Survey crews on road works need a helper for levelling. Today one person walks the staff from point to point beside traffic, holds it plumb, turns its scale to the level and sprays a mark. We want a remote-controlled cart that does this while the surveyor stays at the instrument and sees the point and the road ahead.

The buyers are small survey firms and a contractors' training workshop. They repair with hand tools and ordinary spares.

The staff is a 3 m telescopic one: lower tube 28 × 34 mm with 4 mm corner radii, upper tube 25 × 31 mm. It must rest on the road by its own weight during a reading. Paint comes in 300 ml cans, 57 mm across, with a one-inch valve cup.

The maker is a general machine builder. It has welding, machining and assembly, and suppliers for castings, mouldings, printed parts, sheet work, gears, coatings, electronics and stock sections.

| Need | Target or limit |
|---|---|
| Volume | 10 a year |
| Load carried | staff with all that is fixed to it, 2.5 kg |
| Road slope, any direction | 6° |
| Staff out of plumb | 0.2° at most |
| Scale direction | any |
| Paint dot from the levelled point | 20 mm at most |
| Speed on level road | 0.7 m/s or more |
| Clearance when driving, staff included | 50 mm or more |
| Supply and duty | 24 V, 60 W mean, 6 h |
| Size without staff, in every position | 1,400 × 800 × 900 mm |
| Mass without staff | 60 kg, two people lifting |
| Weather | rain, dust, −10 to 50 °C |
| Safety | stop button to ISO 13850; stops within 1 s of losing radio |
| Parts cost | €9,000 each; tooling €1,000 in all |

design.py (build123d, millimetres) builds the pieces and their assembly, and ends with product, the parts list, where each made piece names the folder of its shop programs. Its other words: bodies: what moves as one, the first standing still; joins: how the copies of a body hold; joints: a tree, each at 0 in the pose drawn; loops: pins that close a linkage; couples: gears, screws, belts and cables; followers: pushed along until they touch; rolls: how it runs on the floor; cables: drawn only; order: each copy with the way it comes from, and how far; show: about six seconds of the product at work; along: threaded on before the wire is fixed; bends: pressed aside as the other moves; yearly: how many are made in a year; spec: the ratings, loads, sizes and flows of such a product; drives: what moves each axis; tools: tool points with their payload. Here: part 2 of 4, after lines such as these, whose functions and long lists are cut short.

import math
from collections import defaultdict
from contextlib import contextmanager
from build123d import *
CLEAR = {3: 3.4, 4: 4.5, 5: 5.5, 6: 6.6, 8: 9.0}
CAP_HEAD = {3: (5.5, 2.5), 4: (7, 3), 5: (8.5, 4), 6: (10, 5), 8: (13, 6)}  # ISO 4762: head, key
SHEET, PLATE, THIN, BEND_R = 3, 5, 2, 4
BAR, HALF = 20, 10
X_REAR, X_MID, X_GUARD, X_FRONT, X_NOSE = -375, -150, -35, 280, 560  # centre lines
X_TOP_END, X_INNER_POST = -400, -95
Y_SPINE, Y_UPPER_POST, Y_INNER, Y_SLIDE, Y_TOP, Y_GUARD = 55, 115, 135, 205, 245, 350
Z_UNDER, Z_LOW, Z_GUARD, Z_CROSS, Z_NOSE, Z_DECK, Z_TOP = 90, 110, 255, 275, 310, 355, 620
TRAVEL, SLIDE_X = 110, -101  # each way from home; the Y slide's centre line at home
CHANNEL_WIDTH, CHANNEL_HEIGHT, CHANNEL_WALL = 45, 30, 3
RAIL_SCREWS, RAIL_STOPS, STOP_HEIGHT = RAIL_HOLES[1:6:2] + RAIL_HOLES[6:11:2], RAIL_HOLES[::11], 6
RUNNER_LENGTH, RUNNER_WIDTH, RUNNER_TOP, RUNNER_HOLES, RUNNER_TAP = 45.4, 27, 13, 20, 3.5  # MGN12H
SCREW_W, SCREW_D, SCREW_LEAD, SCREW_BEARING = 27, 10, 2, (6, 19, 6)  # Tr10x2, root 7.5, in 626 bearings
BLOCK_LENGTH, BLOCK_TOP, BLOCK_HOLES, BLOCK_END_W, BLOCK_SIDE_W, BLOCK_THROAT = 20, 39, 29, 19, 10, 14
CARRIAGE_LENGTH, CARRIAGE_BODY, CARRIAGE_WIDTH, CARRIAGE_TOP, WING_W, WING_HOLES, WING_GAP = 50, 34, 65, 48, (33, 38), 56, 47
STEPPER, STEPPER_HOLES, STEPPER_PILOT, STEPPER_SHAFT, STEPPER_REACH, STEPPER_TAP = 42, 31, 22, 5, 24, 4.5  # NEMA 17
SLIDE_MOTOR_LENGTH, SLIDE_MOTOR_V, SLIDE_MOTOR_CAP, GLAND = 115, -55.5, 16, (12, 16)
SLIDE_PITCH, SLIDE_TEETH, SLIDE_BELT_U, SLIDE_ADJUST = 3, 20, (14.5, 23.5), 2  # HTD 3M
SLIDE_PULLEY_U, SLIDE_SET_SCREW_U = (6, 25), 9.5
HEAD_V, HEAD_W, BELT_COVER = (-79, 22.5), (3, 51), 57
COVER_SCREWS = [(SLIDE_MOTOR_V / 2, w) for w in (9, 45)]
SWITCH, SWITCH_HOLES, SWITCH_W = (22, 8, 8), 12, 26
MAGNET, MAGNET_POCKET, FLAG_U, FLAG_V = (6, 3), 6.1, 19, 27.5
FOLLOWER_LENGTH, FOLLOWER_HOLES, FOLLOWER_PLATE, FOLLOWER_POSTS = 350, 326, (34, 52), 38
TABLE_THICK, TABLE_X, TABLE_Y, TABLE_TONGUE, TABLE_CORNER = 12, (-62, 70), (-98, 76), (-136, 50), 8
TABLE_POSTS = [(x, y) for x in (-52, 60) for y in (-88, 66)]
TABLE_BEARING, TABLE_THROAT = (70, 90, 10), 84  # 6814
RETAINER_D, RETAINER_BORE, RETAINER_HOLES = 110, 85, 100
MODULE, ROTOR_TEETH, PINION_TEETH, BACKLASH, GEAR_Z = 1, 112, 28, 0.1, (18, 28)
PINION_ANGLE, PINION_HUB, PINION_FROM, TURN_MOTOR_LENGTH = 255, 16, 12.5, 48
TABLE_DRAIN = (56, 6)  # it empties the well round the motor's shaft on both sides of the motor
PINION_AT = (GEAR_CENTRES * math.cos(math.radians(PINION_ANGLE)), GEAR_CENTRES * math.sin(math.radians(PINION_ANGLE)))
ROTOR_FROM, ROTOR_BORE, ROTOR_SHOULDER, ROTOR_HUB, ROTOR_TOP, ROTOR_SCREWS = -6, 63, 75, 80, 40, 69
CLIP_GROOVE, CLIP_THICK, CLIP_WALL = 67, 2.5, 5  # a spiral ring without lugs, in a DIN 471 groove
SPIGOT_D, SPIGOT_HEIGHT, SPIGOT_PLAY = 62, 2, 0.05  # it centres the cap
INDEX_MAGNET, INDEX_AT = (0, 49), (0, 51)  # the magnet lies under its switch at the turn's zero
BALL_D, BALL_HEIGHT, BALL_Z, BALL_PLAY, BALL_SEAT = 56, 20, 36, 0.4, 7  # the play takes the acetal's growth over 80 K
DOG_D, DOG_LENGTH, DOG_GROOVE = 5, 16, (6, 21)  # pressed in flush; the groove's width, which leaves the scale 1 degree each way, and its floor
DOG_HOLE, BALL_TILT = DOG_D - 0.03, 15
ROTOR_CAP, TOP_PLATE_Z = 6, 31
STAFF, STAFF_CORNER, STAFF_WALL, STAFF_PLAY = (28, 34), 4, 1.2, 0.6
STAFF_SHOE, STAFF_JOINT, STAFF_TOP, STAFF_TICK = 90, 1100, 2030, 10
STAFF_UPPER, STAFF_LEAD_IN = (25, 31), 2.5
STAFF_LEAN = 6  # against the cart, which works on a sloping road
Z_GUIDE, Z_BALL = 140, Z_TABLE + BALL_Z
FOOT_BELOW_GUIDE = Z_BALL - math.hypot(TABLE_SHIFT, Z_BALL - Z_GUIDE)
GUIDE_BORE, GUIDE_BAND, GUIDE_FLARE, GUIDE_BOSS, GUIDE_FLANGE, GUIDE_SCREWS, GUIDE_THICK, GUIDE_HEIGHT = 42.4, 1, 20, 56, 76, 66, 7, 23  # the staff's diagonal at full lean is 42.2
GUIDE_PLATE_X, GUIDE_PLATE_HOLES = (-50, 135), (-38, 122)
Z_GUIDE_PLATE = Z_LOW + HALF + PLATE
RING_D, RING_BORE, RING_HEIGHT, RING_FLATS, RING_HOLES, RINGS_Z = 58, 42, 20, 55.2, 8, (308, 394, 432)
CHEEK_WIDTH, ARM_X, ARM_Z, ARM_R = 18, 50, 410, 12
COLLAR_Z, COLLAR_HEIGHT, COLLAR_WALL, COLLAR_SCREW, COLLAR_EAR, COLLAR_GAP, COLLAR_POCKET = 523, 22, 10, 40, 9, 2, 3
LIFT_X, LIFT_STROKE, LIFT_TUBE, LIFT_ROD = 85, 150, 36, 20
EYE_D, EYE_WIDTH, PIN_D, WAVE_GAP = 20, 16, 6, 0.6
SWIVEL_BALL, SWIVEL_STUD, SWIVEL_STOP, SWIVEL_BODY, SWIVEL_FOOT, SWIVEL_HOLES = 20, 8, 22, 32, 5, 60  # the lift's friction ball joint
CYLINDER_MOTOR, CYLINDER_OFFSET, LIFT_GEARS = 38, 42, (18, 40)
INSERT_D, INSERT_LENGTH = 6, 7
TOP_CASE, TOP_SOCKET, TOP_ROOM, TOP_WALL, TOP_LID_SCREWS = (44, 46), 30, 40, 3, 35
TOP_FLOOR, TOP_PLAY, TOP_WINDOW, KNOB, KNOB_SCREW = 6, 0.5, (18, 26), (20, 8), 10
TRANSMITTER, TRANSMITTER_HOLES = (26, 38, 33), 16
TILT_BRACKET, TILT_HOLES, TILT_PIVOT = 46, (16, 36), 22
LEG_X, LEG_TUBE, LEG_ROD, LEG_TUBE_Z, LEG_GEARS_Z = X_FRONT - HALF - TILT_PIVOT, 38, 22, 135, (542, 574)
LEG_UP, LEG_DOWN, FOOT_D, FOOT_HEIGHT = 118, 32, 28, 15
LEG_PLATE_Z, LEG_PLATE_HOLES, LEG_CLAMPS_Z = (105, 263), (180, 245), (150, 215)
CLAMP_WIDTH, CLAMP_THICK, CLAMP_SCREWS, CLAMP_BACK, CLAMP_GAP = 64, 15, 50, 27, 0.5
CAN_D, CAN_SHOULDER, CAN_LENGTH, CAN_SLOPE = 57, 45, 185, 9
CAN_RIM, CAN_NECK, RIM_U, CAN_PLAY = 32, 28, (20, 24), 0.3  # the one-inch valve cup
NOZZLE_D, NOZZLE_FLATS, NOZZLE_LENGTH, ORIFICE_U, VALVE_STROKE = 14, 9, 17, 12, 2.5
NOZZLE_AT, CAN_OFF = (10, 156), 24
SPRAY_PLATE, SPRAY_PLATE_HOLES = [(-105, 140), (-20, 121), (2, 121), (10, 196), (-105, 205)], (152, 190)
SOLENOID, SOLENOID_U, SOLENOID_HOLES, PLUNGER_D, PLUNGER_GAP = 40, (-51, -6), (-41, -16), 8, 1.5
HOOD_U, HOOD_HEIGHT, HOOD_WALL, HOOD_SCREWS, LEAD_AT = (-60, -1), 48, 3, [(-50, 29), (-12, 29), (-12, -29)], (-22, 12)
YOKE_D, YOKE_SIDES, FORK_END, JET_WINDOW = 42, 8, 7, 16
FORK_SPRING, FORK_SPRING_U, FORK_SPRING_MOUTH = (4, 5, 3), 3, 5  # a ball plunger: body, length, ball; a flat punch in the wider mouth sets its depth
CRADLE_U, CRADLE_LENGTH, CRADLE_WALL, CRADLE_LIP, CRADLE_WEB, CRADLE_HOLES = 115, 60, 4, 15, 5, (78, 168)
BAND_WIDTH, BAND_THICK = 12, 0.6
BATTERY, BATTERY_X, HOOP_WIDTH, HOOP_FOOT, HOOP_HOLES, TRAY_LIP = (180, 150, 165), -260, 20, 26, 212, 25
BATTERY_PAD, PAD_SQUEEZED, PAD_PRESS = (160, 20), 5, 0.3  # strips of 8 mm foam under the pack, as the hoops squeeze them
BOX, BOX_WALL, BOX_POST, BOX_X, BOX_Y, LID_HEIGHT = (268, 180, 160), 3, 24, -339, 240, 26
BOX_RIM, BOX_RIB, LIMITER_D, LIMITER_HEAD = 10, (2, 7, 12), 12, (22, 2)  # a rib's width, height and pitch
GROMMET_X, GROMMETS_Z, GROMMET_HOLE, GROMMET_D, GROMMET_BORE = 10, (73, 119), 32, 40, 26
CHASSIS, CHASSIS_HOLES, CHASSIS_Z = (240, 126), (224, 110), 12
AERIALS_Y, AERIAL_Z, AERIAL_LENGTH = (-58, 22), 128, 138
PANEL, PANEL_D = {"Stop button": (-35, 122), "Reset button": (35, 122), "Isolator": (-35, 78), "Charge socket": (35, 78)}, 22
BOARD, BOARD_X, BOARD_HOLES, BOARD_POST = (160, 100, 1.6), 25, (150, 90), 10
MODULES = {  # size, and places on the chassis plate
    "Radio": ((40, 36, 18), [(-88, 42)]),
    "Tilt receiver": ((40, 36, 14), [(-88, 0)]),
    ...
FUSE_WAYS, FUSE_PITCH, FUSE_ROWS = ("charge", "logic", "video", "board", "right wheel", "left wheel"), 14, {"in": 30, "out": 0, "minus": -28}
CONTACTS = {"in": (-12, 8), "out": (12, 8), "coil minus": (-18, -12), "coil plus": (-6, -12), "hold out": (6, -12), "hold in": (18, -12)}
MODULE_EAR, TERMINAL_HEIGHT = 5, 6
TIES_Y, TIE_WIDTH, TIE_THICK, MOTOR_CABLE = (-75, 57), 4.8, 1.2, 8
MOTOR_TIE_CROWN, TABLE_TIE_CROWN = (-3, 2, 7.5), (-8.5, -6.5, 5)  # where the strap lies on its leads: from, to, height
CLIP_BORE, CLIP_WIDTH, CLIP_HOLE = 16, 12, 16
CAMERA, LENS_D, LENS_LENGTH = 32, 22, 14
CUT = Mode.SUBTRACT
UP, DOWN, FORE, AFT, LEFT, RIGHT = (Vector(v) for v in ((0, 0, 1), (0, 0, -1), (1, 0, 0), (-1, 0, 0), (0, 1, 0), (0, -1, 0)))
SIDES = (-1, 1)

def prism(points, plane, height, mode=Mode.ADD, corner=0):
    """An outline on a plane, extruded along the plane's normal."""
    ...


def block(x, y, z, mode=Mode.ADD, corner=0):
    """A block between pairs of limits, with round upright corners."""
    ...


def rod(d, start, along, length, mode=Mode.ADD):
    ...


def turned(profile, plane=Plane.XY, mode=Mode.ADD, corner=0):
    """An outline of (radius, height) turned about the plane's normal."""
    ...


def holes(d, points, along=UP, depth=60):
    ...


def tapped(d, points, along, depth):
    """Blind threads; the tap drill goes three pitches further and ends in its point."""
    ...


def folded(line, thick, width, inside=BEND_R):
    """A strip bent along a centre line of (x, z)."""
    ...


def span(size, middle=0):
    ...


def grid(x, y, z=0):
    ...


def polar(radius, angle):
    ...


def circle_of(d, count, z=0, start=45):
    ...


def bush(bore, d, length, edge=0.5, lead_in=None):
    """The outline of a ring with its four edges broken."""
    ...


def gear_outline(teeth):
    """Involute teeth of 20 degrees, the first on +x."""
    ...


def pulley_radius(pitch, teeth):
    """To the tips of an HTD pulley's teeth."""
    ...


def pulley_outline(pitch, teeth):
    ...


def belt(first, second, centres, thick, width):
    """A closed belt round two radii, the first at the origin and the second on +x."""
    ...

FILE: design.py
def make_head_plate():
    """The slide's end plates and belt cover are drawn in v and w, and z is u."""
    with BuildPart() as part:
        block(HEAD_V, HEAD_W, (0, PLATE), corner=3)
        holes(BLOCK_THROAT, [(0, SCREW_W, 0)])
        holes(CLEAR[4], [(v, BLOCK_END_W, 0) for v in span(BLOCK_HOLES)])
        with BuildSketch():  # the slots tension the belt
            with Locations((SLIDE_MOTOR_V, SCREW_W)):
                SlotCenterToCenter(SLIDE_ADJUST, STEPPER_PILOT + 0.4)
                with GridLocations(STEPPER_HOLES, STEPPER_HOLES, 2, 2):
                    SlotCenterToCenter(SLIDE_ADJUST, CLEAR[3])
        extrude(amount=PLATE, mode=CUT)
        holes(4, [(v, w, 0) for v, w in COVER_SCREWS])
    return part.part


def make_tail_plate():
    with BuildPart() as part:
        block(span(CHANNEL_WIDTH), (0.5, BLOCK_TOP + THIN), (0, SHEET), corner=2)
        holes(BLOCK_THROAT, [(0, SCREW_W, 0)])
        holes(CLEAR[4], [(v, BLOCK_END_W, 0) for v in span(BLOCK_HOLES)])
    return part.part


def make_belt_cover():
    with BuildPart() as part:
        block(HEAD_V, HEAD_W, (0, BELT_COVER), corner=3)
        block((HEAD_V[0] + 2, HEAD_V[1] - 2), (HEAD_W[0] + 2, HEAD_W[1] - 2), (0, BELT_COVER), CUT, 1)
        for v, w in COVER_SCREWS:
            block(span(10, v), span(10, w), (0, BELT_COVER), corner=1)
        holes(CLEAR[4], [(v, w, 0) for v, w in COVER_SCREWS])
    return part.part


def make_belt_lid():
    with BuildPart() as part:
        block(HEAD_V, HEAD_W, (0, SHEET), corner=3)
        holes(CLEAR[4], [(v, w, 0) for v, w in COVER_SCREWS])
    return part.part


def stepper(length):
    """z = 0 is the NEMA 17 face."""
    with BuildPart() as part:
        block(span(STEPPER), span(STEPPER), (-length, 0))
        chamfer(part.edges().filter_by(Axis.Z), 3)
        rod(STEPPER_PILOT, (0, 0, 0), UP, 2)
        holes(STEPPER_SHAFT + 0.1, [(0, 0, 2)], DOWN, 32)
        holes(3, grid(STEPPER_HOLES, STEPPER_HOLES), DOWN, STEPPER_TAP)
    return part.part


def stepper_shaft():
    with BuildPart() as part:
        rod(STEPPER_SHAFT, (0, 0, -30), UP, 30 + STEPPER_REACH)
        block((STEPPER_SHAFT / 2 - 0.5, STEPPER_SHAFT), span(STEPPER_SHAFT), (4, STEPPER_REACH), CUT)
    return part.part


def make_slide_motor():
    """With the seam of its rear cap, and its cable gland."""
    (d, length), back = GLAND, -SLIDE_MOTOR_LENGTH
    with BuildPart() as part:
        add(stepper(SLIDE_MOTOR_LENGTH))
        block(span(STEPPER), span(STEPPER), span(1, back + SLIDE_MOTOR_CAP), CUT)
        block(span(STEPPER - 2), span(STEPPER - 2), span(1, back + SLIDE_MOTOR_CAP), corner=5)
        hexagon(d, back - 4, 4)
        turned([(0, back), (d / 2 - 1, back), (d / 2 - 2, back - length), (0, back - length)])
    return part.part


def make_slide_motor_shaft():
    return stepper_shaft()


def slide_pulley(bore, flanged):
    (start, end), teeth = SLIDE_PULLEY_U, SLIDE_BELT_U[0] - 0.5
    with BuildPart() as part:
        rod(17, (0, 0, start), UP, teeth - start)
        prism(pulley_outline(SLIDE_PITCH, SLIDE_TEETH), Plane.XY.offset(teeth), end - teeth)
        for z in (teeth - 1, end - 1) if flanged else ():
            rod(22, (0, 0, z), UP, 1)
        holes(bore, [(0, 0, 0)])
        holes(3, [(0, 0, SLIDE_SET_SCREW_U)], FORE)
    return part.part


def make_screw_pulley():
    """It has no flanges, so the belt slides on from the end."""
    return slide_pulley(SCREW_BEARING[0], False)


def make_stepper_pulley():
    return slide_pulley(STEPPER_SHAFT, True)


def make_slide_belt():
    r = pulley_radius(SLIDE_PITCH, SLIDE_TEETH)
    with BuildPart() as part:
        belt(r, r, -SLIDE_MOTOR_V, 1.2, SLIDE_BELT_U[1] - SLIDE_BELT_U[0])
    return part.part


def make_hall_switch():
    with BuildPart() as part:
        block(span(SWITCH[0]), span(SWITCH[1]), (0, SWITCH[2]), corner=1)
        holes(CLEAR[3], [(x, 0, 0) for x in span(SWITCH_HOLES)])
    return part.part


def make_follower_strip():
    with BuildPart() as part:
        block(span(FOLLOWER_LENGTH), span(BAR), (0, PLATE), corner=3)
        holes(CLEAR[5], [(x, 0, 0) for x in span(FOLLOWER_HOLES)])
        holes(3, [(x, 0, 0) for x in RAIL_SCREWS])
    return part.part


def make_follower_plate():
    with BuildPart() as part:
        block(span(FOLLOWER_PLATE[0]), span(FOLLOWER_PLATE[1]), (0, PLATE), corner=3)
        holes(CLEAR[3], grid(RUNNER_HOLES, RUNNER_HOLES))
        holes(5, [(0, y, 0) for y in span(FOLLOWER_POSTS)])
    return part.part


def spacer(bore, d, length):
    with BuildPart() as part:
        turned(bush(bore, d, length, 0.3))
    return part.part


FOLLOWER_SPACER = CARRIAGE_TOP - RUNNER_TOP - 2 * PLATE


def make_follower_spacer():
    return spacer(CLEAR[5], 10, FOLLOWER_SPACER)


# ================================================================ rotary table; about the staff, from the table's underside
def table_outline():
    (x0, x1), (y0, y1), (back, wide) = TABLE_X, TABLE_Y, TABLE_TONGUE
    return [(x0, y0), (x1, y0), (x1, y1), (x0, y1), (x0, wide / 2), (back, wide / 2), (back, -wide / 2), (x0, -wide / 2)]


TURN_MOTOR_SCREWS = [(PINION_AT[0] + x, PINION_AT[1] + y) for x, y, _ in grid(STEPPER_HOLES, STEPPER_HOLES)]
TURN_MOTOR_SEAT = 8


def make_table_plate():
    _, d, width = TABLE_BEARING
    seat = TABLE_THICK - width
    with BuildPart() as part:
        prism(table_outline(), Plane.XY, TABLE_THICK, corner=TABLE_CORNER)
        turned([(0, 0), (TABLE_THROAT / 2, 0), (TABLE_THROAT / 2, seat), (d / 2, seat), (d / 2, TABLE_THICK - 0.5), (d / 2 + 0.5, TABLE_THICK), (0, TABLE_THICK)], mode=CUT)
        holes(STEPPER_PILOT + 0.05, [(*PINION_AT, 0)])
        with BuildSketch():
            with Locations(PINION_AT):
                SlotOverall(*TABLE_DRAIN)
        extrude(amount=TABLE_THICK, mode=CUT)
        holes(CLEAR[3], [(*p, 0) for p in TURN_MOTOR_SCREWS])
        holes(6, [(*p, TURN_MOTOR_SEAT) for p in TURN_MOTOR_SCREWS])
        holes(CLEAR[5], [(x, 0, 0) for x in span(WING_HOLES, SLIDE_X)])
        holes(3, circle_of(RETAINER_HOLES, 3, start=90))
        holes(4, [(*p, 0) for p in TABLE_POSTS])
    return part.part


def make_bearing_retainer():
    with BuildPart() as part:
        rod(RETAINER_D, (0, 0, 0), UP, THIN)
        holes(RETAINER_BORE, [(0, 0, 0)])
        holes(CLEAR[3], circle_of(RETAINER_HOLES, 3, start=90))
    return part.part


def socket_radius(z):
    """Of the guide ball's seat, at a height above the table's underside."""
    return math.sqrt(((BALL_D + BALL_PLAY) / 2) ** 2 - (z - BALL_Z) ** 2)


ROTOR_TIP = MODULE * (ROTOR_TEETH + 2) / 2
CLIP_Z = TABLE_THICK - TABLE_BEARING[2] - CLIP_THICK
SPIGOT_R, SPIGOT_TOP = (SPIGOT_D - SPIGOT_PLAY) / 2, ROTOR_TOP + SPIGOT_HEIGHT
RECESS_TOP = SPIGOT_TOP + 0.2


def make_rotor():
    """A hollow gear with the lower half of the guide ball's seat."""
    seat, bore, ball, lip = TABLE_BEARING[0] / 2, ROTOR_BORE / 2, (BALL_D + BALL_PLAY) / 2, BALL_Z - BALL_SEAT
    with BuildPart() as part:
        with BuildSketch(Plane.XZ):
            with BuildLine():
                Polyline((socket_radius(lip), lip), (bore, lip - 7), (bore, ROTOR_FROM), (seat - 0.5, ROTOR_FROM), (seat, ROTOR_FROM + 0.5), (seat, TABLE_THICK),
                         (ROTOR_SHOULDER / 2, TABLE_THICK), (ROTOR_SHOULDER / 2, GEAR_Z[0]), (ROTOR_HUB / 2, GEAR_Z[0]), (ROTOR_HUB / 2, ROTOR_TOP),
                         (SPIGOT_R, ROTOR_TOP), (SPIGOT_R, SPIGOT_TOP - 0.4), (SPIGOT_R - 0.4, SPIGOT_TOP), (ball + 0.5, SPIGOT_TOP), (ball, SPIGOT_TOP - 0.5), (ball, BALL_Z))
                RadiusArc((ball, BALL_Z), (socket_radius(lip), lip), ball)
            make_face()
        revolve(axis=Axis.Z)
        with BuildSketch(Plane.XY.offset(GEAR_Z[0])):
            Polygon(*gear_outline(ROTOR_TEETH), align=None)
            Circle(ROTOR_SHOULDER / 2 - 1, mode=CUT)
        extrude(amount=GEAR_Z[1] - GEAR_Z[0])
        turned([(CLIP_GROOVE / 2, CLIP_Z - 0.15), (seat, CLIP_Z - 0.15), (seat, CLIP_Z + CLIP_THICK), (CLIP_GROOVE / 2, CLIP_Z + CLIP_THICK)], mode=CUT)
        tapped(3, circle_of(ROTOR_SCREWS, 4, ROTOR_TOP), DOWN, 7)
        holes(DOG_HOLE, [(0, 0, BALL_Z)], FORE)
        holes(MAGNET_POCKET, [(*INDEX_MAGNET, GEAR_Z[1])], DOWN, MAGNET[1])
    return part.part


def make_rotor_cap():
    top, r = ROTOR_TOP + ROTOR_CAP, ROTOR_HUB / 2
    with BuildPart() as part:
        with BuildSketch(Plane.XZ):
            with BuildLine():
                Polyline((socket_radius(RECESS_TOP), RECESS_TOP), (SPIGOT_D / 2, RECESS_TOP), (SPIGOT_D / 2, ROTOR_TOP), (r, ROTOR_TOP), (r, top - 1), (r - 1, top), (socket_radius(top), top))
                RadiusArc((socket_radius(top), top), (socket_radius(RECESS_TOP), RECESS_TOP), (BALL_D + BALL_PLAY) / 2)
            make_face()
        revolve(axis=Axis.Z)
        holes(CLEAR[3], circle_of(ROTOR_SCREWS, 4, ROTOR_TOP))
    return part.part


BALL_HOLE = (STAFF[0] + STAFF_PLAY, STAFF[1] + STAFF_PLAY)


def make_guide_ball():
    """The rectangular guide rocks with the staff; a dog pin in its groove turns it."""
    half = BALL_HEIGHT / 2
    rim = math.sqrt((BALL_D / 2) ** 2 - half ** 2)
    with BuildPart() as part:
        with BuildSketch(Plane.XZ):
            with BuildLine():
                Polyline((rim, half), (0, half), (0, -half), (rim, -half))
                ThreePointArc((rim, -half), (BALL_D / 2, 0), (rim, half))
            make_face()
        revolve(axis=Axis.Z)
        block(span(BALL_HOLE[0]), span(BALL_HOLE[1]), span(BALL_HEIGHT), CUT, STAFF_CORNER)
        chamfer(part.faces().sort_by(Axis.Z)[-1].inner_wires()[0].edges(), STAFF_LEAD_IN)
        with BuildSketch():
            with Locations((DOG_GROOVE[1] + 7, 0)):
                SlotOverall(14, DOG_GROOVE[0])
        extrude(amount=half, both=True, mode=CUT)
    return part.part


PINION_SET_Z = (PINION_FROM + GEAR_Z[0]) / 2


def make_pinion():
    with BuildPart() as part:
        rod(PINION_HUB, (0, 0, PINION_FROM), UP, GEAR_Z[0] - PINION_FROM)
        prism(gear_outline(PINION_TEETH), Plane.XY.offset(GEAR_Z[0]), GEAR_Z[1] - GEAR_Z[0])
        holes(STEPPER_SHAFT, [(0, 0, 0)])
        holes(3, [(0, 0, PINION_SET_Z)], FORE)
    return part.part


def make_turn_motor():
    return stepper(TURN_MOTOR_LENGTH)


def make_turn_motor_shaft():
    return stepper_shaft()


def make_table_cover():
    with BuildPart() as part:
        block(TABLE_X, TABLE_Y, (0, PLATE), corner=TABLE_CORNER)
        holes(ROTOR_HUB + 2, [(0, 0, 0)])
        holes(CLEAR[4], [(*p, 0) for p in TABLE_POSTS])
        holes(3, [(x, INDEX_AT[1], 0) for x in span(SWITCH_HOLES)])
    return part.part


def make_table_spacer():
    return spacer(CLEAR[4], 10, TOP_PLATE_Z - TABLE_THICK)


def make_rotor_clip():
    with BuildPart() as part:
        rod(CLIP_GROOVE + 2 * CLIP_WALL, (0, 0, 0), UP, CLIP_THICK)
        holes(CLIP_GROOVE, [(0, 0, 0)])
        block((0, CLIP_GROOVE), span(6), (0, CLIP_THICK), CUT)
    return part.part


# ================================================================ staff; z from its foot, the scale toward +x
def staff_tube(size, start, end, scale_from):
    with BuildPart() as part:
        block(span(size[0]), span(size[1]), (start, end), corner=STAFF_CORNER)
        block(span(size[0] - 2 * STAFF_WALL), span(size[1] - 2 * STAFF_WALL), (start, end), CUT, STAFF_CORNER - STAFF_WALL)
        with BuildSketch(Plane.YZ.offset(size[0] / 2)):
            with Locations(*[(5 if z // 100 % 2 else -5, z + STAFF_TICK / 2) for z in range(scale_from, end - 3 * STAFF_TICK, 2 * STAFF_TICK)]):
                Rectangle(10, STAFF_TICK)
        extrude(amount=-0.2, mode=CUT)
    return part.part


def make_staff_base():
    return staff_tube(STAFF, STAFF_SHOE, STAFF_JOINT, STAFF_SHOE + STAFF_TICK)


def make_staff_extension():
    """The third section stays inside it"""
    return staff_tube(STAFF_UPPER, STAFF_JOINT - 100, STAFF_TOP, STAFF_JOINT + 2 * STAFF_TICK)


def make_staff_shoe():
    with BuildPart() as part:
        block(span(STAFF[0]), span(STAFF[1]), (0, STAFF_SHOE), corner=STAFF_CORNER)
        chamfer(part.faces().sort_by(Axis.Z)[0].edges(), 1)
        block(span(STAFF[0] - 2 * STAFF_WALL), span(STAFF[1] - 2 * STAFF_WALL), (STAFF_SHOE, STAFF_SHOE + 20), corner=STAFF_CORNER - STAFF_WALL)
    return part.part


def make_staff_band():
    with BuildPart() as part:
        block(span(STAFF[0] + 3), span(STAFF[1] + 3), (STAFF_JOINT - 14, STAFF_JOINT + 6), corner=STAFF_CORNER + 1.5)
        rod(8, (0, -STAFF[1] / 2, STAFF_JOINT - 5), RIGHT, 4)
        block(span(STAFF[0]), span(STAFF[1]), (0, STAFF_JOINT), CUT, STAFF_CORNER)
        block(span(STAFF_UPPER[0]), span(STAFF_UPPER[1]), (0, STAFF_TOP), CUT, STAFF_CORNER)
    return part.part


def make_collar():
    with BuildPart() as part:
        block(span(STAFF[0] + 2 * COLLAR_WALL + 8), span(STAFF[1] + 2 * COLLAR_WALL), (0, COLLAR_HEIGHT), corner=6)
        block((0, COLLAR_SCREW + 9), span(2 * COLLAR_EAR), (0, COLLAR_HEIGHT), corner=2)
        block(span(STAFF[0]), span(STAFF[1]), (0, COLLAR_HEIGHT), CUT, STAFF_CORNER)
        block((0, 2 * COLLAR_SCREW), span(COLLAR_GAP), (0, COLLAR_HEIGHT), CUT)
        holes(CLEAR[4], [ear := (COLLAR_SCREW, -COLLAR_EAR, COLLAR_HEIGHT / 2)], LEFT)
        prism([polar(7.3 / math.sqrt(3), 60 * k) for k in range(6)], Plane(ear, FORE, LEFT), COLLAR_POCKET, CUT)  # keeps the screw's head from turning
    return part.part


TRANSMITTER_SCREWS = [(0, y, TOP_FLOOR) for y in span(TRANSMITTER_HOLES)]
TRANSMITTER_SEAT = TOP_FLOOR - TOP_WALL + 0.2


def top_socket():
    """The thumb screw presses two of the staff's corners into a vee, which leaves no play either way."""
    x, y = (size / 2 + TOP_PLAY for size in STAFF_UPPER)
    vee = sum(STAFF_UPPER) / 2 - STAFF_CORNER * (2 - math.sqrt(2))
    half = [(x, -y), (x, vee - x), (vee - y, y)]
    return half + [(-a, b) for a, b in half[::-1]]


def make_top_case():
    """z = 0 lies on the staff's top. The window shows the inclinometer's button and charge socket, and drains its pocket."""
    around = 2 * (TOP_PLAY + TOP_WALL)
    with BuildPart() as part:
        block(span(TOP_CASE[0]), span(TOP_CASE[1]), (0, TOP_ROOM), corner=4)
        block(span(STAFF_UPPER[0] + around), span(STAFF_UPPER[1] + around), (-TOP_SOCKET, 0), corner=TOP_WALL)
        rod(14, (0, 0, -TOP_SOCKET / 2), RIGHT, TOP_CASE[1] / 2)
        prism(top_socket(), Plane.XY.offset(-TOP_SOCKET), TOP_SOCKET, CUT)
        chamfer(part.faces().sort_by(Axis.Z)[0].inner_wires()[0].edges(), 0.8)
        block(span(TRANSMITTER[0] + 2 * TOP_PLAY), span(TRANSMITTER[1] + 2 * TOP_PLAY), (TOP_FLOOR, TOP_ROOM), CUT, 1)
        block(span(TOP_WINDOW[0]), (-TOP_CASE[1], 0), (TOP_FLOOR, TOP_FLOOR + TOP_WINDOW[1]), CUT)
        holes(CLEAR[3], TRANSMITTER_SCREWS, DOWN, TOP_FLOOR)
        holes(6.5, lifted(TRANSMITTER_SCREWS, 0), UP, TRANSMITTER_SEAT)
        holes(INSERT_D, [(0, 0, -TOP_SOCKET / 2)], RIGHT)
        holes(2.3, [(x, 0, TOP_ROOM) for x in span(TOP_LID_SCREWS)], DOWN, 10)
    return part.part


def make_thumb_screw():
    d, height = KNOB
    with BuildPart() as part:
        turned([(0, -KNOB_SCREW), (2, -KNOB_SCREW), (2.5, 0.5 - KNOB_SCREW), (2.5, 0), (d / 2 - 1, 0), (d / 2, 1), (d / 2, height - 1), (d / 2 - 1, height), (0, height)])
        holes(2, circle_of(d + 0.6, 16))
    return part.part


def make_top_lid():
    with BuildPart() as part:
        block(span(TOP_CASE[0]), span(TOP_CASE[1]), (0, TOP_WALL), corner=4)
        holes(3.2, [(x, 0, 0) for x in span(TOP_LID_SCREWS)])
    return part.part


def make_tilt_transmitter():
    """Its button and its capped charge socket lie sunk in the face toward -y."""
    face = -TRANSMITTER[1] / 2
    with BuildPart() as part:
        block(span(TRANSMITTER[0]), span(TRANSMITTER[1]), (0, TRANSMITTER[2]), corner=2)
        turned([(4, 0), (5, 0), (5, 1), (4, 1)], Plane((0, face, 19), z_dir=LEFT), CUT)
        block(span(13), (face, face + 1), (4, 10), CUT)
        holes(3, lifted(TRANSMITTER_SCREWS, 0), UP, 7)
    return part.part


# ================================================================ lower guide and lift
SWIVEL_SCREWS = [(LIFT_X, y, 0) for y in span(SWIVEL_HOLES)]


def make_guide_plate():
    with BuildPart() as part:
        block(GUIDE_PLATE_X, span(2 * Y_SPINE + BAR), (0, PLATE), corner=5)
        holes(GUIDE_BOSS, [(0, 0, 0)])
        holes(4, circle_of(GUIDE_SCREWS, 4) + SWIVEL_SCREWS)
        holes(CLEAR[5], [(x, y, 0) for x in GUIDE_PLATE_HOLES for y in span(2 * Y_SPINE)])
    return part.part


def guide_bore():
    """A short band between two flares, so that the staff can lean in it."""
    r, flare, (low, high) = GUIDE_BORE / 2, math.tan(math.radians(GUIDE_FLARE)), span(GUIDE_BAND, Z_GUIDE - Z_GUIDE_PLATE)
    return [(r + flare * low, 0), (r, low), (r, high), (r + flare * (GUIDE_HEIGHT - high), GUIDE_HEIGHT)]


def guide_profile():
    return [(GUIDE_FLANGE / 2, 0), (GUIDE_FLANGE / 2, GUIDE_THICK), (GUIDE_BOSS / 2, GUIDE_THICK), (GUIDE_BOSS / 2, GUIDE_HEIGHT - 0.5), (GUIDE_BOSS / 2 - 0.5, GUIDE_HEIGHT)]


def make_lower_guide():
    with BuildPart() as part:
        turned(guide_profile() + guide_bore()[::-1])
        holes(CLEAR[4], circle_of(GUIDE_SCREWS, 4))
    return part.part


def make_swivel_socket():
    """About the ball's centre. It grips the ball, so that the lift stands without the staff, and its mouth stops the stud."""
    r, base = SWIVEL_BALL / 2, Z_GUIDE_PLATE - Z_GUIDE
    top = r * math.cos(math.radians(SWIVEL_STOP) + math.asin(SWIVEL_STUD / SWIVEL_BALL))
    with BuildPart() as part:
        with BuildSketch(Plane.XY.offset(base)):
            SlotCenterToCenter(SWIVEL_HOLES, BAR, rotation=90)
        extrude(amount=SWIVEL_FOOT)
        turned([(0, base), (SWIVEL_BODY / 2, base), (SWIVEL_BODY / 2, top - 4), (SWIVEL_BODY / 2 - 4, top), (0, top)])
        Sphere(r, mode=CUT)
        holes(CLEAR[4], [(0, y, base) for y in span(SWIVEL_HOLES)])
    return part.part


def make_swivel_ball():
    with BuildPart() as part:
        Sphere(SWIVEL_BALL / 2)
        rod(SWIVEL_STUD, (0, 0, 0), UP, LIFT_GEARS[0] + 12)
        hexagon(13, LIFT_GEARS[0] - 4, 4)
    return part.part


def eye(z, toward):
    """A cylinder's eye about y, with its neck."""
    rod(EYE_D, (0, -EYE_WIDTH / 2, z), LEFT, EYE_WIDTH)
    block(span(EYE_D), span(EYE_WIDTH), sorted((z, toward)))
    holes(PIN_D + 0.1, [(0, -EYE_WIDTH / 2, z)], LEFT)


def gearbox(start, end):
    with BuildSketch(Plane.XY.offset(start), mode=Mode.PRIVATE) as outline:
        with Locations((CYLINDER_OFFSET / 2, 0)):
            SlotCenterToCenter(CYLINDER_OFFSET, CYLINDER_MOTOR + 4)
    extrude(outline.sketch, amount=end - start)


STAFF_AT = Pos(0, 0, Z_GUIDE) * Rot(0, STAFF_LEAN, 0) * Pos(0, 0, -FOOT_BELOW_GUIDE)
LIFT_FOOT, LIFT_HEAD = Vector(LIFT_X, 0, Z_GUIDE), (STAFF_AT * Pos(ARM_X, 0, ARM_Z)).position
LIFT_LENGTH = (LIFT_HEAD - LIFT_FOOT).length


def make_lift_cylinder():
    (low, high), r, nose = LIFT_GEARS, CYLINDER_MOTOR / 2, LIFT_LENGTH - 24
    with BuildPart() as part:
        gearbox(low, high)
        block(span(LIFT_TUBE), span(LIFT_TUBE), (high, nose - 9), corner=8)
        block(span(LIFT_TUBE - 2), span(LIFT_TUBE - 2), (nose - 9, nose - 8), corner=7)  # seam of the wiper's cap
        block(span(LIFT_TUBE), span(LIFT_TUBE), (nose - 8, nose), corner=8)
        turned([(0, high), (r, high), (r, 120), (r - 3, 123), (0, 123)], Plane((CYLINDER_OFFSET, 0, 0)))
        holes(LIFT_ROD + 0.2, [(0, 0, 50)], UP, LIFT_LENGTH)
        holes(SWIVEL_STUD, [(0, 0, low)], UP, 15)
    return part.part


def make_lift_rod():
    with BuildPart() as part:
        rod(LIFT_ROD, (0, 0, 51), UP, LIFT_LENGTH - 65)
        eye(LIFT_LENGTH, LIFT_LENGTH - 14)
    return part.part


def make_pusher_ring():
    with BuildPart() as part:
        turned(bush(RING_BORE, RING_D, RING_HEIGHT, 0.8, STAFF_LEAD_IN))
        block(span(RING_D), span(RING_FLATS), (0, RING_HEIGHT), Mode.INTERSECT)
        holes(4, [(0, -RING_D / 2, z) for z in span(RING_HOLES, RING_HEIGHT / 2)], LEFT)
    return part.part


CHEEK_SCREWS = [z for ring in RINGS_Z for z in span(RING_HOLES, ring)]


def make_pusher_cheek():
    """y runs up the staff from the cylinder's pin."""
    low, high = RINGS_Z[0] - RING_HEIGHT / 2 - ARM_Z - 1, RINGS_Z[-1] + RING_HEIGHT / 2 - ARM_Z - 0.5
    with BuildPart() as part:
        with BuildSketch() as outline:
            with Locations((0, (low + high) / 2)):
                RectangleRounded(CHEEK_WIDTH, high - low, 2)
            with Locations((ARM_X / 2, 0)):
                Rectangle(ARM_X, 2 * ARM_R)
            with Locations((ARM_X, 0)):
                Circle(ARM_R)
            fillet([v for v in outline.vertices() if abs(v.X - CHEEK_WIDTH / 2) < 0.1 and abs(abs(v.Y) - ARM_R) < 0.1], 6)
        extrude(amount=SHEET)
        holes(CLEAR[4], [(0, z - ARM_Z, 0) for z in CHEEK_SCREWS])
        holes(PIN_D + 0.2, [(ARM_X, 0, 0)])
    return part.part


# A wave washer on each side of the eye keeps the pusher from tipping: 0.25 N m of friction against 0.11 of weight. The pin's lock nut is set snug.
PIN_SPACER = (RING_FLATS - EYE_WIDTH) / 2 - WAVE_GAP


def make_pin_spacer():
    return spacer(PIN_D + 0.2, 12, PIN_SPACER)


# ================================================================ leg
TILT_LINE = [(TILT_BRACKET, SHEET / 2), (SHEET / 2, SHEET / 2), (SHEET / 2, TILT_PIVOT + HALF)]


def make_angle_bracket():
    """It carries a camera, and a pair of them the leg's upper pin."""
    with BuildPart() as part:
        folded(TILT_LINE, SHEET, BAR)
        holes(CLEAR[5], [(x, 0, 0) for x in TILT_HOLES])
        holes(PIN_D + 0.2, [(0, 0, TILT_PIVOT)], FORE)
    return part.part


def make_leg_cylinder():
    r = CYLINDER_MOTOR / 2
    with BuildPart() as part:
        rod(LEG_TUBE, (0, 0, LEG_TUBE_Z), UP, LEG_GEARS_Z[0] - LEG_TUBE_Z)
        gearbox(*LEG_GEARS_Z)
        (low, high), housing, seam = LEG_GEARS_Z, r + 7, LEG_GEARS_Z[0] + 10
        turned([(0, low), (housing, low), (housing, seam - 1), (housing - 1, seam), (housing, seam + 1), (housing, high - 2), (housing - 2, high), (0, high)], Plane((CYLINDER_OFFSET, 0, 0)))
        turned([(0, 0), (r, 0), (r, -66), (r - 3, -69), (0, -69)], Plane((CYLINDER_OFFSET, 0, LEG_GEARS_Z[0])))
        eye(Z_TOP, LEG_GEARS_Z[1])
        holes(LEG_ROD + 0.2, [(0, 0, LEG_TUBE_Z)], UP, 300)
    return part.part


def make_leg_rod():
    with BuildPart() as part:
        rod(LEG_ROD, (0, 0, FOOT_HEIGHT), UP, 300)
        holes(8, [(0, 0, FOOT_HEIGHT)], UP, 20)
    return part.part


def make_leg_foot():
    with BuildPart() as part:
        turned([(0, 0), (FOOT_D / 2 - 2, 0), (FOOT_D / 2, 2), (FOOT_D / 2, FOOT_HEIGHT), (4, FOOT_HEIGHT), (4, FOOT_HEIGHT + 16), (0, FOOT_HEIGHT + 16)])
    return part.part


def make_leg_plate():
    """x runs across the cart and y up."""
    with BuildPart() as part:
        block(span(2 * Y_SPINE + BAR), LEG_PLATE_Z, (0, SHEET), corner=4)
        holes(CLEAR[5], [(y, z, 0) for y in span(2 * Y_SPINE) for z in LEG_PLATE_HOLES])
        holes(CLEAR[5], [(y, z, 0) for y in span(CLAMP_SCREWS) for z in LEG_CLAMPS_Z])
    return part.part


SADDLE_DEPTH = X_FRONT + HALF - LEG_X


def clamp_half(depth, hole):
    with BuildPart() as part:
        block((CLAMP_GAP, depth), span(CLAMP_WIDTH), span(CLAMP_THICK))
        holes(LEG_TUBE, [(0, 0, -CLAMP_THICK)])
        holes(hole, [(0, y, 0) for y in span(CLAMP_SCREWS)], FORE)
    return part.part


def make_leg_saddle():
    return clamp_half(SADDLE_DEPTH, CLEAR[5])


def make_leg_clamp():
    return clamp_half(CLAMP_BACK, 5)


# ================================================================ sprayer; x along the can, z out from its plate
SPRAY_AT = Pos(*NOZZLE_AT) * Rot(0, 0, -CAN_SLOPE)  # on the plate, whose x and y are the cart's x and z
Y_SPRAY = Y_INNER - HALF
JET_DROP = (SPRAY_AT * Pos(ORIFICE_U + VALVE_STROKE, 0)).position.Y / math.cos(math.radians(CAN_SLOPE))
AIM = math.degrees(math.atan2(Y_SPRAY + CAN_OFF, JET_DROP))  # the jet passes under the spine rail to the origin, where the staff stood
CAN_AT = Pos(0, 0, CAN_OFF) * Rot(AIM, 0, 0)  # the jet leaves along -y, and the can is laid in from +y
HOOD_DEPTH = CAN_OFF + SOLENOID / 2 + HOOD_WALL
FORK_SPRING_AT = CAN_AT * Pos(FORK_SPRING_U, 0, (NOZZLE_FLATS + CAN_PLAY) / 2)  # in one side of the fork, with z outward


def make_spray_plate():
    with BuildPart() as part:
        prism(SPRAY_PLATE, Plane.XY, SHEET, corner=4)
        holes(CLEAR[5], [(X_INNER_POST, z, 0) for z in SPRAY_PLATE_HOLES])
        holes(3, [(SPRAY_AT * Pos(*p)).position for p in HOOD_SCREWS])
    return part.part

def across_can(u):
    """A section of the can, with x along the jet."""
    return Plane(CAN_AT * Plane((u, 0, 0), x_dir=RIGHT, z_dir=FORE).location)


def trough(d, u, sides, mode=Mode.ADD):
    """A half round on the jet's side of the can's axis, with straight sides toward the other."""
    with BuildSketch(across_can(u[0]), mode=Mode.PRIVATE) as section:
        Circle(d / 2)
        Rectangle(d, d, align=(Align.MAX, Align.CENTER), mode=CUT)
        Rectangle(sides, d, align=(Align.MAX, Align.CENTER))
    extrude(section.sketch, amount=u[1] - u[0], dir=FORE, mode=mode)


def make_spray_hood():
    """It houses the solenoid. Its yoke takes the valve cup's rim in a groove, and the nozzle's three flats in a fork."""
    (back, front), (rim_from, rim_to), fork = HOOD_U, RIM_U, NOZZLE_FLATS + CAN_PLAY
    lip, half = rim_to + 2.6, HOOD_HEIGHT / 2
    with BuildPart() as part:
        block(HOOD_U, span(HOOD_HEIGHT), (0, HOOD_DEPTH), corner=2)
        block((back + HOOD_WALL, SOLENOID_U[1]), span(HOOD_HEIGHT - 2 * HOOD_WALL), (0, HOOD_DEPTH - HOOD_WALL), CUT, 0.5)
        for u, v in HOOD_SCREWS:
            block(span(11, u), sorted((math.copysign(half - 1, v), v + math.copysign(4.5, v))), (0, HOOD_WALL), corner=1)
        holes(CLEAR[3], [(u, v, 0) for u, v in HOOD_SCREWS], UP, HOOD_WALL)
        holes(CLEAR[3], [(u, 0, CAN_OFF) for u in SOLENOID_HOLES])
        block((SOLENOID_U[1], front), span(PLUNGER_D + 1), (0, CAN_OFF + PLUNGER_D / 2 + 0.5), CUT)
        block(span(5, LEAD_AT[0]), (0, half), (0, LEAD_AT[1] + 2.5), CUT)
        trough(YOKE_D, (front, lip), YOKE_SIDES)
        prism([(fork / 2, -fork / 2), (fork / 2, fork / 2), (1 - YOKE_SIDES, fork / 2), (-YOKE_SIDES, fork / 2 + 1), (-YOKE_SIDES, -fork / 2 - 1), (1 - YOKE_SIDES, -fork / 2)],
              across_can(front), FORK_END - front, CUT)
        trough(CAN_NECK + 2 * CAN_PLAY, (FORK_END, lip), YOKE_D, CUT)
        trough(CAN_RIM + CAN_PLAY, (rim_from - CAN_PLAY, rim_to), YOKE_D, CUT)
        prism([(0, -JET_WINDOW / 2), (YOKE_D, -JET_WINDOW / 2), (YOKE_D, JET_WINDOW / 2), (0, JET_WINDOW / 2)], across_can(FORK_END), rim_from - CAN_PLAY - FORK_END, CUT)
        for d, start in ((FORK_SPRING[0], -1), (FORK_SPRING_MOUTH, FORK_SPRING[1])):
            holes(d, [point_in(FORK_SPRING_AT, (0, 0, start))], way_in(FORK_SPRING_AT, UP))
    return part.part


def make_fork_spring():
    """A ball plunger; z = 0 is its face, and the nozzle holds the ball back."""
    d, length, ball = FORK_SPRING
    with BuildPart() as part:
        rod(d, (0, 0, 0), UP, length)
        with Locations((0, 0, (ball - CAN_PLAY) / 2)):
            Sphere(ball / 2)
    return part.part


def make_spray_solenoid():
    """About the can's axis."""
    with BuildPart() as part:
        block(SOLENOID_U, span(SOLENOID), span(SOLENOID), corner=1)
        holes(PLUNGER_D + 0.1, [(SOLENOID_U[1], 0, 0)], AFT, 32)
        holes(3, [(u, 0, SOLENOID / 2) for u in SOLENOID_HOLES], DOWN, 7)
    return part.part


def make_spray_plunger():
    r, tip = PLUNGER_D / 2, -PLUNGER_GAP
    with BuildPart() as part:
        turned([(0, SOLENOID_U[1] - 32), (r, SOLENOID_U[1] - 32), (r, tip - 0.5), (r - 0.5, tip), (0, tip)], Plane.YZ)
    return part.part


def make_can_cradle():
    """An open saddle on two webs, and a foot that lies on the spine rail; the band runs between the webs."""
    (start, end), (x0, x1), rail = span(CRADLE_LENGTH, CRADLE_U), CRADLE_HOLES, Y_SPINE + HALF - Y_SPRAY
    on_rail = lambda x, z: tuple((SPRAY_AT.inverse() * Pos(x, z)).position)[:2]
    with BuildPart() as part:
        with BuildSketch(across_can(start)):
            with Locations((CRADLE_WALL, 0)):
                Circle(CAN_D / 2)
            with Locations((CRADLE_LIP, 0)):
                Rectangle(CAN_D, CAN_D, align=(Align.MIN, Align.CENTER), mode=Mode.INTERSECT)
        extrude(amount=CRADLE_LENGTH)
        prism([on_rail(x0 - 9, Z_LOW - HALF), on_rail(x1 + 9, Z_LOW - HALF), on_rail(x1 + 9, Z_LOW + HALF), on_rail(x0 - 9, Z_LOW + HALF)], Plane.XY.offset(rail), CRADLE_WEB, corner=4)
        for u in (start, end - CRADLE_WEB):
            middle = (Z_LOW - (SPRAY_AT * Pos(u + CRADLE_WEB / 2, 0)).position.Y) / math.cos(math.radians(CAN_SLOPE))
            prism([(middle - 9, rail + 1), (middle + 9, rail + 1), (4, CAN_OFF - 30), (0, CAN_OFF), (-33, CAN_OFF + 4)], Plane.YZ.offset(u), CRADLE_WEB)
        holes(CAN_D, [(start, 0, CAN_OFF)], FORE, CRADLE_LENGTH)
        holes(CLEAR[5], [(*on_rail(x, Z_LOW), rail) for x in CRADLE_HOLES], UP, CRADLE_WEB)
    return part.part


def make_can_band():
    """Shut round the can and the saddle, which lies toward +x."""
    r = CAN_D / 2
    with BuildPart() as part:
        belt(r, r, CRADLE_WALL, BAND_THICK, BAND_WIDTH)
        block((-14, 10), (-r - 4, -r - 0.3), (1, BAND_WIDTH - 1), corner=1.5)
    return part.part


def make_paint_can():
    r, rim, neck, (start, end) = CAN_D / 2, CAN_RIM / 2, CAN_NECK / 2, RIM_U
    with BuildPart() as part:
        turned([(2.1, start + 2), (rim - 3, start + 2), (rim - 3, start), (rim, start), (rim, end), (neck, end), (neck, end + 3), (22, 32), (r - 2, 40), (r - 2, CAN_SHOULDER - 2),
                (r, CAN_SHOULDER - 2), (r, CAN_LENGTH), (r - 3, CAN_LENGTH), (r - 10, CAN_LENGTH - 7), (0, CAN_LENGTH - 10), (0, 36), (2.1, 36)], Plane.YZ)
    return part.part


def make_nozzle():
    """Its orifice lies in the middle one of three flats, so it enters the fork one way only."""
    r = NOZZLE_D / 2
    with BuildPart() as part:
        turned([(0, 0), (r - 1, 0), (r, 1), (r, NOZZLE_LENGTH), (2, NOZZLE_LENGTH), (2, 30), (0, 30)], Plane.YZ)
        block((0, 30), (-NOZZLE_FLATS / 2, r), span(NOZZLE_FLATS), Mode.INTERSECT)
        holes(1.5, [(ORIFICE_U, 0, 0)], RIGHT)
    return part.part


# ================================================================ supply and electrics
TRAY_HALF = BATTERY[1] / 2 + 2 * SHEET
TRAY_LINE = [(-TRAY_HALF, TRAY_LIP), (-TRAY_HALF, SHEET / 2), (TRAY_HALF, SHEET / 2), (TRAY_HALF, TRAY_LIP)]
TRAY_LENGTH = HOOP_HOLES + 24


def make_battery_tray():
    """x runs across the cart."""
    with BuildPart() as part:
        folded(TRAY_LINE, SHEET, TRAY_LENGTH)
        holes(CLEAR[5], grid(2 * Y_SPINE, HOOP_HOLES))
    return part.part


def make_battery_pad():
    """As it sits, squeezed: it keeps the pack pressed up against a hoop."""
    with BuildPart() as part:
        block(span(BATTERY_PAD[0]), span(BATTERY_PAD[1]), (0, PAD_SQUEEZED + PAD_PRESS))
    return part.part


BATTERY_Z = Z_LOW + HALF + SHEET + PAD_SQUEEZED
HOOP_HALF, HOOP_TOP = BATTERY[0] / 2 + THIN / 2 + 0.2, PAD_SQUEEZED + BATTERY[2] + THIN / 2
HOOP_LINE = [(-HOOP_HALF - HOOP_FOOT, THIN / 2), (-HOOP_HALF, THIN / 2), (-HOOP_HALF, HOOP_TOP),
             (HOOP_HALF, HOOP_TOP), (HOOP_HALF, THIN / 2), (HOOP_HALF + HOOP_FOOT, THIN / 2)]


def make_battery_hoop():
    with BuildPart() as part:
        folded(HOOP_LINE, THIN, HOOP_WIDTH, THIN)
        holes(CLEAR[5], [(x, 0, 0) for x in span(HOOP_HOLES)])
    return part.part


TERMINALS = [(BATTERY[0] / 2 - 25, y, BATTERY[2]) for y in (-24, 24)]


def make_battery():
    with BuildPart() as part:
        block(span(BATTERY[0]), span(BATTERY[1]), (0, BATTERY[2]), corner=6)
        fillet(part.faces().sort_by(Axis.Z)[-1].edges(), 3)
        for terminal in TERMINALS:
            rod(16, terminal, UP, 8)
    return part.part


LID_SCREWS = grid(BOX[0] - BOX_POST, BOX[1] - BOX_POST, BOX[2])
BOX_PANEL = 3  # the walls lie so far back between the corner posts


def box_fixings(side):
    return [(X_REAR - BOX_X, -65, 0), (X_REAR - BOX_X, 65, 0), (100, side * (Y_TOP - BOX_Y), 0)]


def box_body(side):
    """side: -1 for the box on the cart's right; its grommets face the other box."""
    (length, width, height), (rib, rib_height, pitch), inset = BOX, BOX_RIB, 2 * (BOX_PANEL + BOX_WALL)
    block(span(length - 2 * BOX_PANEL), span(width - 2 * BOX_PANEL), (0, height), corner=4)
    block(span(length), span(width), (height - BOX_RIM, height), corner=6)
    with BuildSketch(Plane.XY.offset(height - BOX_RIM), mode=Mode.PRIVATE) as ribs:
        with GridLocations(pitch, 0, (length - 2 * BOX_POST) // pitch, 1):
            Rectangle(rib, width)
        with GridLocations(0, pitch, 1, (width - 2 * BOX_POST) // pitch):
            Rectangle(length, rib)
        Rectangle(length - inset, width - inset, mode=CUT)
    extrude(ribs.sketch, amount=rib_height, dir=DOWN)
    block(span(length - inset), span(width - inset), (BOX_WALL, height), CUT, 2)
    for x, y, _ in LID_SCREWS:
        block(span(BOX_POST, x), span(BOX_POST, y), (0, height), corner=6)
    for x, y, _ in grid(*CHASSIS_HOLES):
        rod(10, (x, y, 0), UP, CHASSIS_Z)
    holes(4, LID_SCREWS, DOWN, 14)
    holes(4, grid(*CHASSIS_HOLES, CHASSIS_Z), DOWN, 9)
    holes(LIMITER_D + 0.5, box_fixings(side), UP, BOX_WALL)
    holes(GROMMET_HOLE, [(GROMMET_X, 0, z) for z in GROMMETS_Z], RIGHT * side, width)


def make_control_box():
    with BuildPart() as part:
        box_body(-1)
        holes(8.2, [(0, y, AERIAL_Z) for y in AERIALS_Y], AFT, BOX[0])
    return part.part


def make_power_box():
    with BuildPart() as part:
        box_body(1)
        holes(PANEL_D + 0.3, [(0, y, z) for y, z in PANEL.values()], AFT, BOX[0])
    return part.part


LID_SEAT = 16


def make_box_lid():
    length, width, _ = BOX
    with BuildPart() as part:
        block(span(length), span(width), (0, 7), corner=6)
        block(span(length - 8), span(width - 8), (7, LID_HEIGHT - 6), corner=6)
        chamfer(part.faces().sort_by(Axis.Z)[-1].edges(), 4)
        block(span(length - 2 * BOX_POST), span(width - 20), (0, LID_HEIGHT - 9), CUT, 3)
        for x, y, _ in LID_SCREWS:
            block(span(16, x), span(20, y), (0, LID_HEIGHT), corner=5)
        for s in SIDES:
            block(span(110), span(8, s * (width / 2 - 4)), (7, 17), corner=2)  # grips
            block(span(90), span(8, s * width / 2), (9, 14), CUT, 3)
        block(span(36), span(16), (LID_HEIGHT - 6, LID_HEIGHT - 1), corner=6)
        holes(CLEAR[4], [(x, y, 0) for x, y, _ in LID_SCREWS])
        holes(8, [(x, y, LID_SEAT) for x, y, _ in LID_SCREWS])
        holes(4, [(x, -width / 2, LID_HEIGHT - 3.5) for x in span(length - BOX_POST)], LEFT, width)  # for a sealing wire
    return part.part


def make_limiter():
    """Its shank stands on the bar and takes the screw's force."""
    (d, head), r = LIMITER_HEAD, LIMITER_D / 2
    with BuildPart() as part:
        turned([(CLEAR[5] / 2, 0), (r - 0.5, 0), (r, 0.5), (r, BOX_WALL), (d / 2, BOX_WALL), (d / 2, BOX_WALL + head), (CLEAR[5] / 2, BOX_WALL + head)])
    return part.part


def make_grommet():
    """z = 0 is the wall's outer face."""
    a, b, c = GROMMET_BORE / 2, GROMMET_HOLE / 2, GROMMET_D / 2
    with BuildPart() as part:
        turned([(a, 5), (c - 3, 5), (c, 2), (c, 0), (b, 0), (b, -BOX_WALL), (b + 1.5, -BOX_WALL), (b - 1, -BOX_WALL - 3), (a, -BOX_WALL - 3)])
    return part.part


def module_screws(name):
    (length, _, _), places = MODULES[name]
    return [(x + s * (length / 2 + MODULE_EAR), y, 0) for x, y in places for s in SIDES]


CONTROL_MODULES, POWER_MODULES = ("Radio", "Tilt receiver", "Video link"), ("Wheel driver", "Contactor", "Fuse block", "Converter")
BOARD_FIXINGS = grid(*BOARD_HOLES) + [(0, y, 0) for y in span(BOARD_HOLES[1])]
BOARD_SCREWS = [(BOARD_X + x, y, z) for x, y, z in BOARD_FIXINGS]


def chassis(threads):
    with BuildPart() as part:
        block(span(CHASSIS[0]), span(CHASSIS[1]), (0, SHEET), corner=4)
        holes(CLEAR[4], grid(*CHASSIS_HOLES))
        holes(3, threads)
    return part.part


def make_control_chassis():
    return chassis(BOARD_SCREWS + [p for name in CONTROL_MODULES for p in module_screws(name)])


def make_power_chassis():
    return chassis([p for name in POWER_MODULES for p in module_screws(name)])


def make_controller_board():
    with BuildPart() as part:
        block(span(BOARD[0]), span(BOARD[1]), (0, BOARD[2]))
        holes(3.2, BOARD_FIXINGS)
    return part.part


def make_board_spacer():
    return spacer(3.2, 6, BOARD_POST)


def module_case(name):
    """A cased unit with two ears."""
    length, width, height = MODULES[name][0]
    block(span(length), span(width), (0, height), corner=2)
    block(span(length + 4 * MODULE_EAR - 2), span(14), (0, 2), corner=2)
    holes(CLEAR[3], [(x, 0, 0) for x in span(length + 2 * MODULE_EAR)])
    return length, height


def module(name):
    """With its plug on top."""
    with BuildPart() as part:
        length, height = module_case(name)
        block(span(length - 10), span(10), (height, height + TERMINAL_HEIGHT))
    return part.part


def make_radio():
    return module("Radio")


def make_tilt_receiver():
    return module("Tilt receiver")


def make_video_link():
    return module("Video link")


def make_wheel_driver():
    return module("Wheel driver")


def make_contactor():
    with BuildPart() as part:
        _, height = module_case("Contactor")
        for name, place in CONTACTS.items():
            rod(12 if name in ("in", "out") else 7, (*place, height), UP, TERMINAL_HEIGHT)
    return part.part


def fuse_terminal(way, row):
    return (FUSE_WAYS.index(way) - (len(FUSE_WAYS) - 1) / 2) * FUSE_PITCH, FUSE_ROWS[row]


def make_fuse_block():
    """Each way has a blade fuse between two screw terminals; links join the ways that share a feed, and the minus terminals."""
    with BuildPart() as part:
        _, height = module_case("Fuse block")
        for way in FUSE_WAYS:
            for row in FUSE_ROWS:
                rod(9, (*fuse_terminal(way, row), height), UP, TERMINAL_HEIGHT)
            block(span(4, fuse_terminal(way, "in")[0]), span(16, FUSE_ROWS["in"] / 2), (height, height + 10))
        for first, last, row in (("logic", "video", "in"), ("board", "left wheel", "in"), ("charge", "left wheel", "minus")):
            block((fuse_terminal(first, row)[0], fuse_terminal(last, row)[0]), span(7, FUSE_ROWS[row]), (height, height + 1.5))
    return part.part


def make_converter():
    return module("Converter")


def make_aerial():
    """z = 0 is the wall's outer face, and the whip stands along x."""
    with BuildPart() as part:
        turned([(0, -10), (4, -10), (4, 0), (6.5, 0), (6.5, 20), (0, 20)])
        turned([(0, 0), (5.5, 0), (5.5, 40), (4, AERIAL_LENGTH - 2), (2.5, AERIAL_LENGTH), (0, AERIAL_LENGTH)], Plane((0, 0, 13), z_dir=FORE))
    return part.part


PANEL_DEPTH = 40
PANEL_BODY = [(0, -PANEL_DEPTH), (PANEL_D / 2 - 1, -PANEL_DEPTH), (PANEL_D / 2 - 1, -14), (PANEL_D / 2, -14), (PANEL_D / 2, 0)]


def make_stop_button():
    with BuildPart() as part:
        turned(PANEL_BODY + [(15, 0), (15, 8), (9, 10), (9, 16), (20, 16), (20, 23), (14, 28), (0, 29)])
    return part.part


def make_reset_button():
    with BuildPart() as part:
        turned(PANEL_BODY + [(15, 0), (15, 10), (12, 11), (12, 9), (0, 9)])
    return part.part


def make_isolator():
    with BuildPart() as part:
        turned(PANEL_BODY + [(18, 0), (18, 8), (0, 8)])
        block(span(34), span(8), (8, 24), corner=3)
    return part.part


def make_charge_socket():
    """With its cap on."""
    with BuildPart() as part:
        turned(PANEL_BODY + [(15, 0), (15, 3), (12, 3), (12, 11), (11, 12), (0, 12)])
    return part.part


def cable_tie(width, height, crown):
    """Round a section along y and the leads that lie on it."""
    x, z, (start, end, rise) = width / 2, height / 2, crown
    loop = lambda more: [(-x - more, -z - more), (x + more, -z - more), (x + more, z + more), (end + more / 2, z + rise + more),
                         (start - more / 2, z + rise + more), (-x - more, z + more)]
    with BuildPart() as part:
        prism(loop(TIE_THICK), Plane.XZ.offset(-TIE_WIDTH / 2), TIE_WIDTH, corner=TIE_THICK)
        prism(loop(0), Plane.XZ.offset(-TIE_WIDTH / 2), TIE_WIDTH, CUT)
        block((-x - 5, -x - 0.5), span(TIE_WIDTH + 2), (-2, 4))
    return part.part


def make_cable_tie():
    return cable_tie(BAR, BAR, (*span(MOTOR_CABLE / 2), MOTOR_CABLE))


def make_motor_tie():
    """Round the Y motor: the X loop starts here, so that it hangs outside the X slide and clear of its tail."""
    return cable_tie(STEPPER, STEPPER, MOTOR_TIE_CROWN)


def make_table_tie():
    """Round the table's tongue: it takes the Y loop's pull off the turn motor and the index switch."""
    return cable_tie(TABLE_TONGUE[1], TABLE_THICK, TABLE_TIE_CROWN)


def make_cable_clip():
    """z = 0 is the profile's face; the cables run along y."""
    r = CLIP_BORE / 2 + THIN
    with BuildPart() as part:
        rod(2 * r, (0, -CLIP_WIDTH / 2, r), LEFT, CLIP_WIDTH)
        block((0, CLIP_HOLE + 6), span(CLIP_WIDTH), (0, SHEET))
        holes(CLIP_BORE, [(0, -CLIP_WIDTH / 2, r)], LEFT)
        holes(CLEAR[5], [(CLIP_HOLE, 0, 0)])
    return part.part


def make_panel_nut():
    with BuildPart() as part:
        prism([polar(16, 60 * k) for k in range(6)], Plane.XY, 6)
        holes(PANEL_D, [(0, 0, 0)])
    return part.part


def make_camera():
    """It looks along x; y = 0 is the side with its M6 thread."""
    with BuildPart() as part:
        block(span(CAMERA), (0, CAMERA), span(CAMERA), corner=3)
        turned([(0, 0), (LENS_D / 2, 0), (LENS_D / 2, LENS_LENGTH), (LENS_D / 2 - 2, LENS_LENGTH), (LENS_D / 2 - 3, LENS_LENGTH - 2), (0, LENS_LENGTH - 1)],
               Plane((CAMERA / 2, CAMERA / 2, 0), z_dir=FORE))
        holes(6, [(0, 0, 0)], LEFT, 9)
    return part.part


# ================================================================ standard parts
def hexagon(flats, start, height, mode=Mode.ADD):
    prism([polar(flats / math.sqrt(3), 60 * k) for k in range(6)], Plane.XY.offset(start), height, mode)


def make_screw(d, length):
    head, key = CAP_HEAD[d]
    with BuildPart() as part:
        turned([(0, -length), (d / 2 - 0.1 * d, -length), (d / 2, 0.1 * d - length), (d / 2, 0), (head / 2, 0), (head / 2, 0.9 * d), (head / 2 - 0.1 * d, d), (0, d)])
        hexagon(key, 0.45 * d, d, CUT)
    return part.part
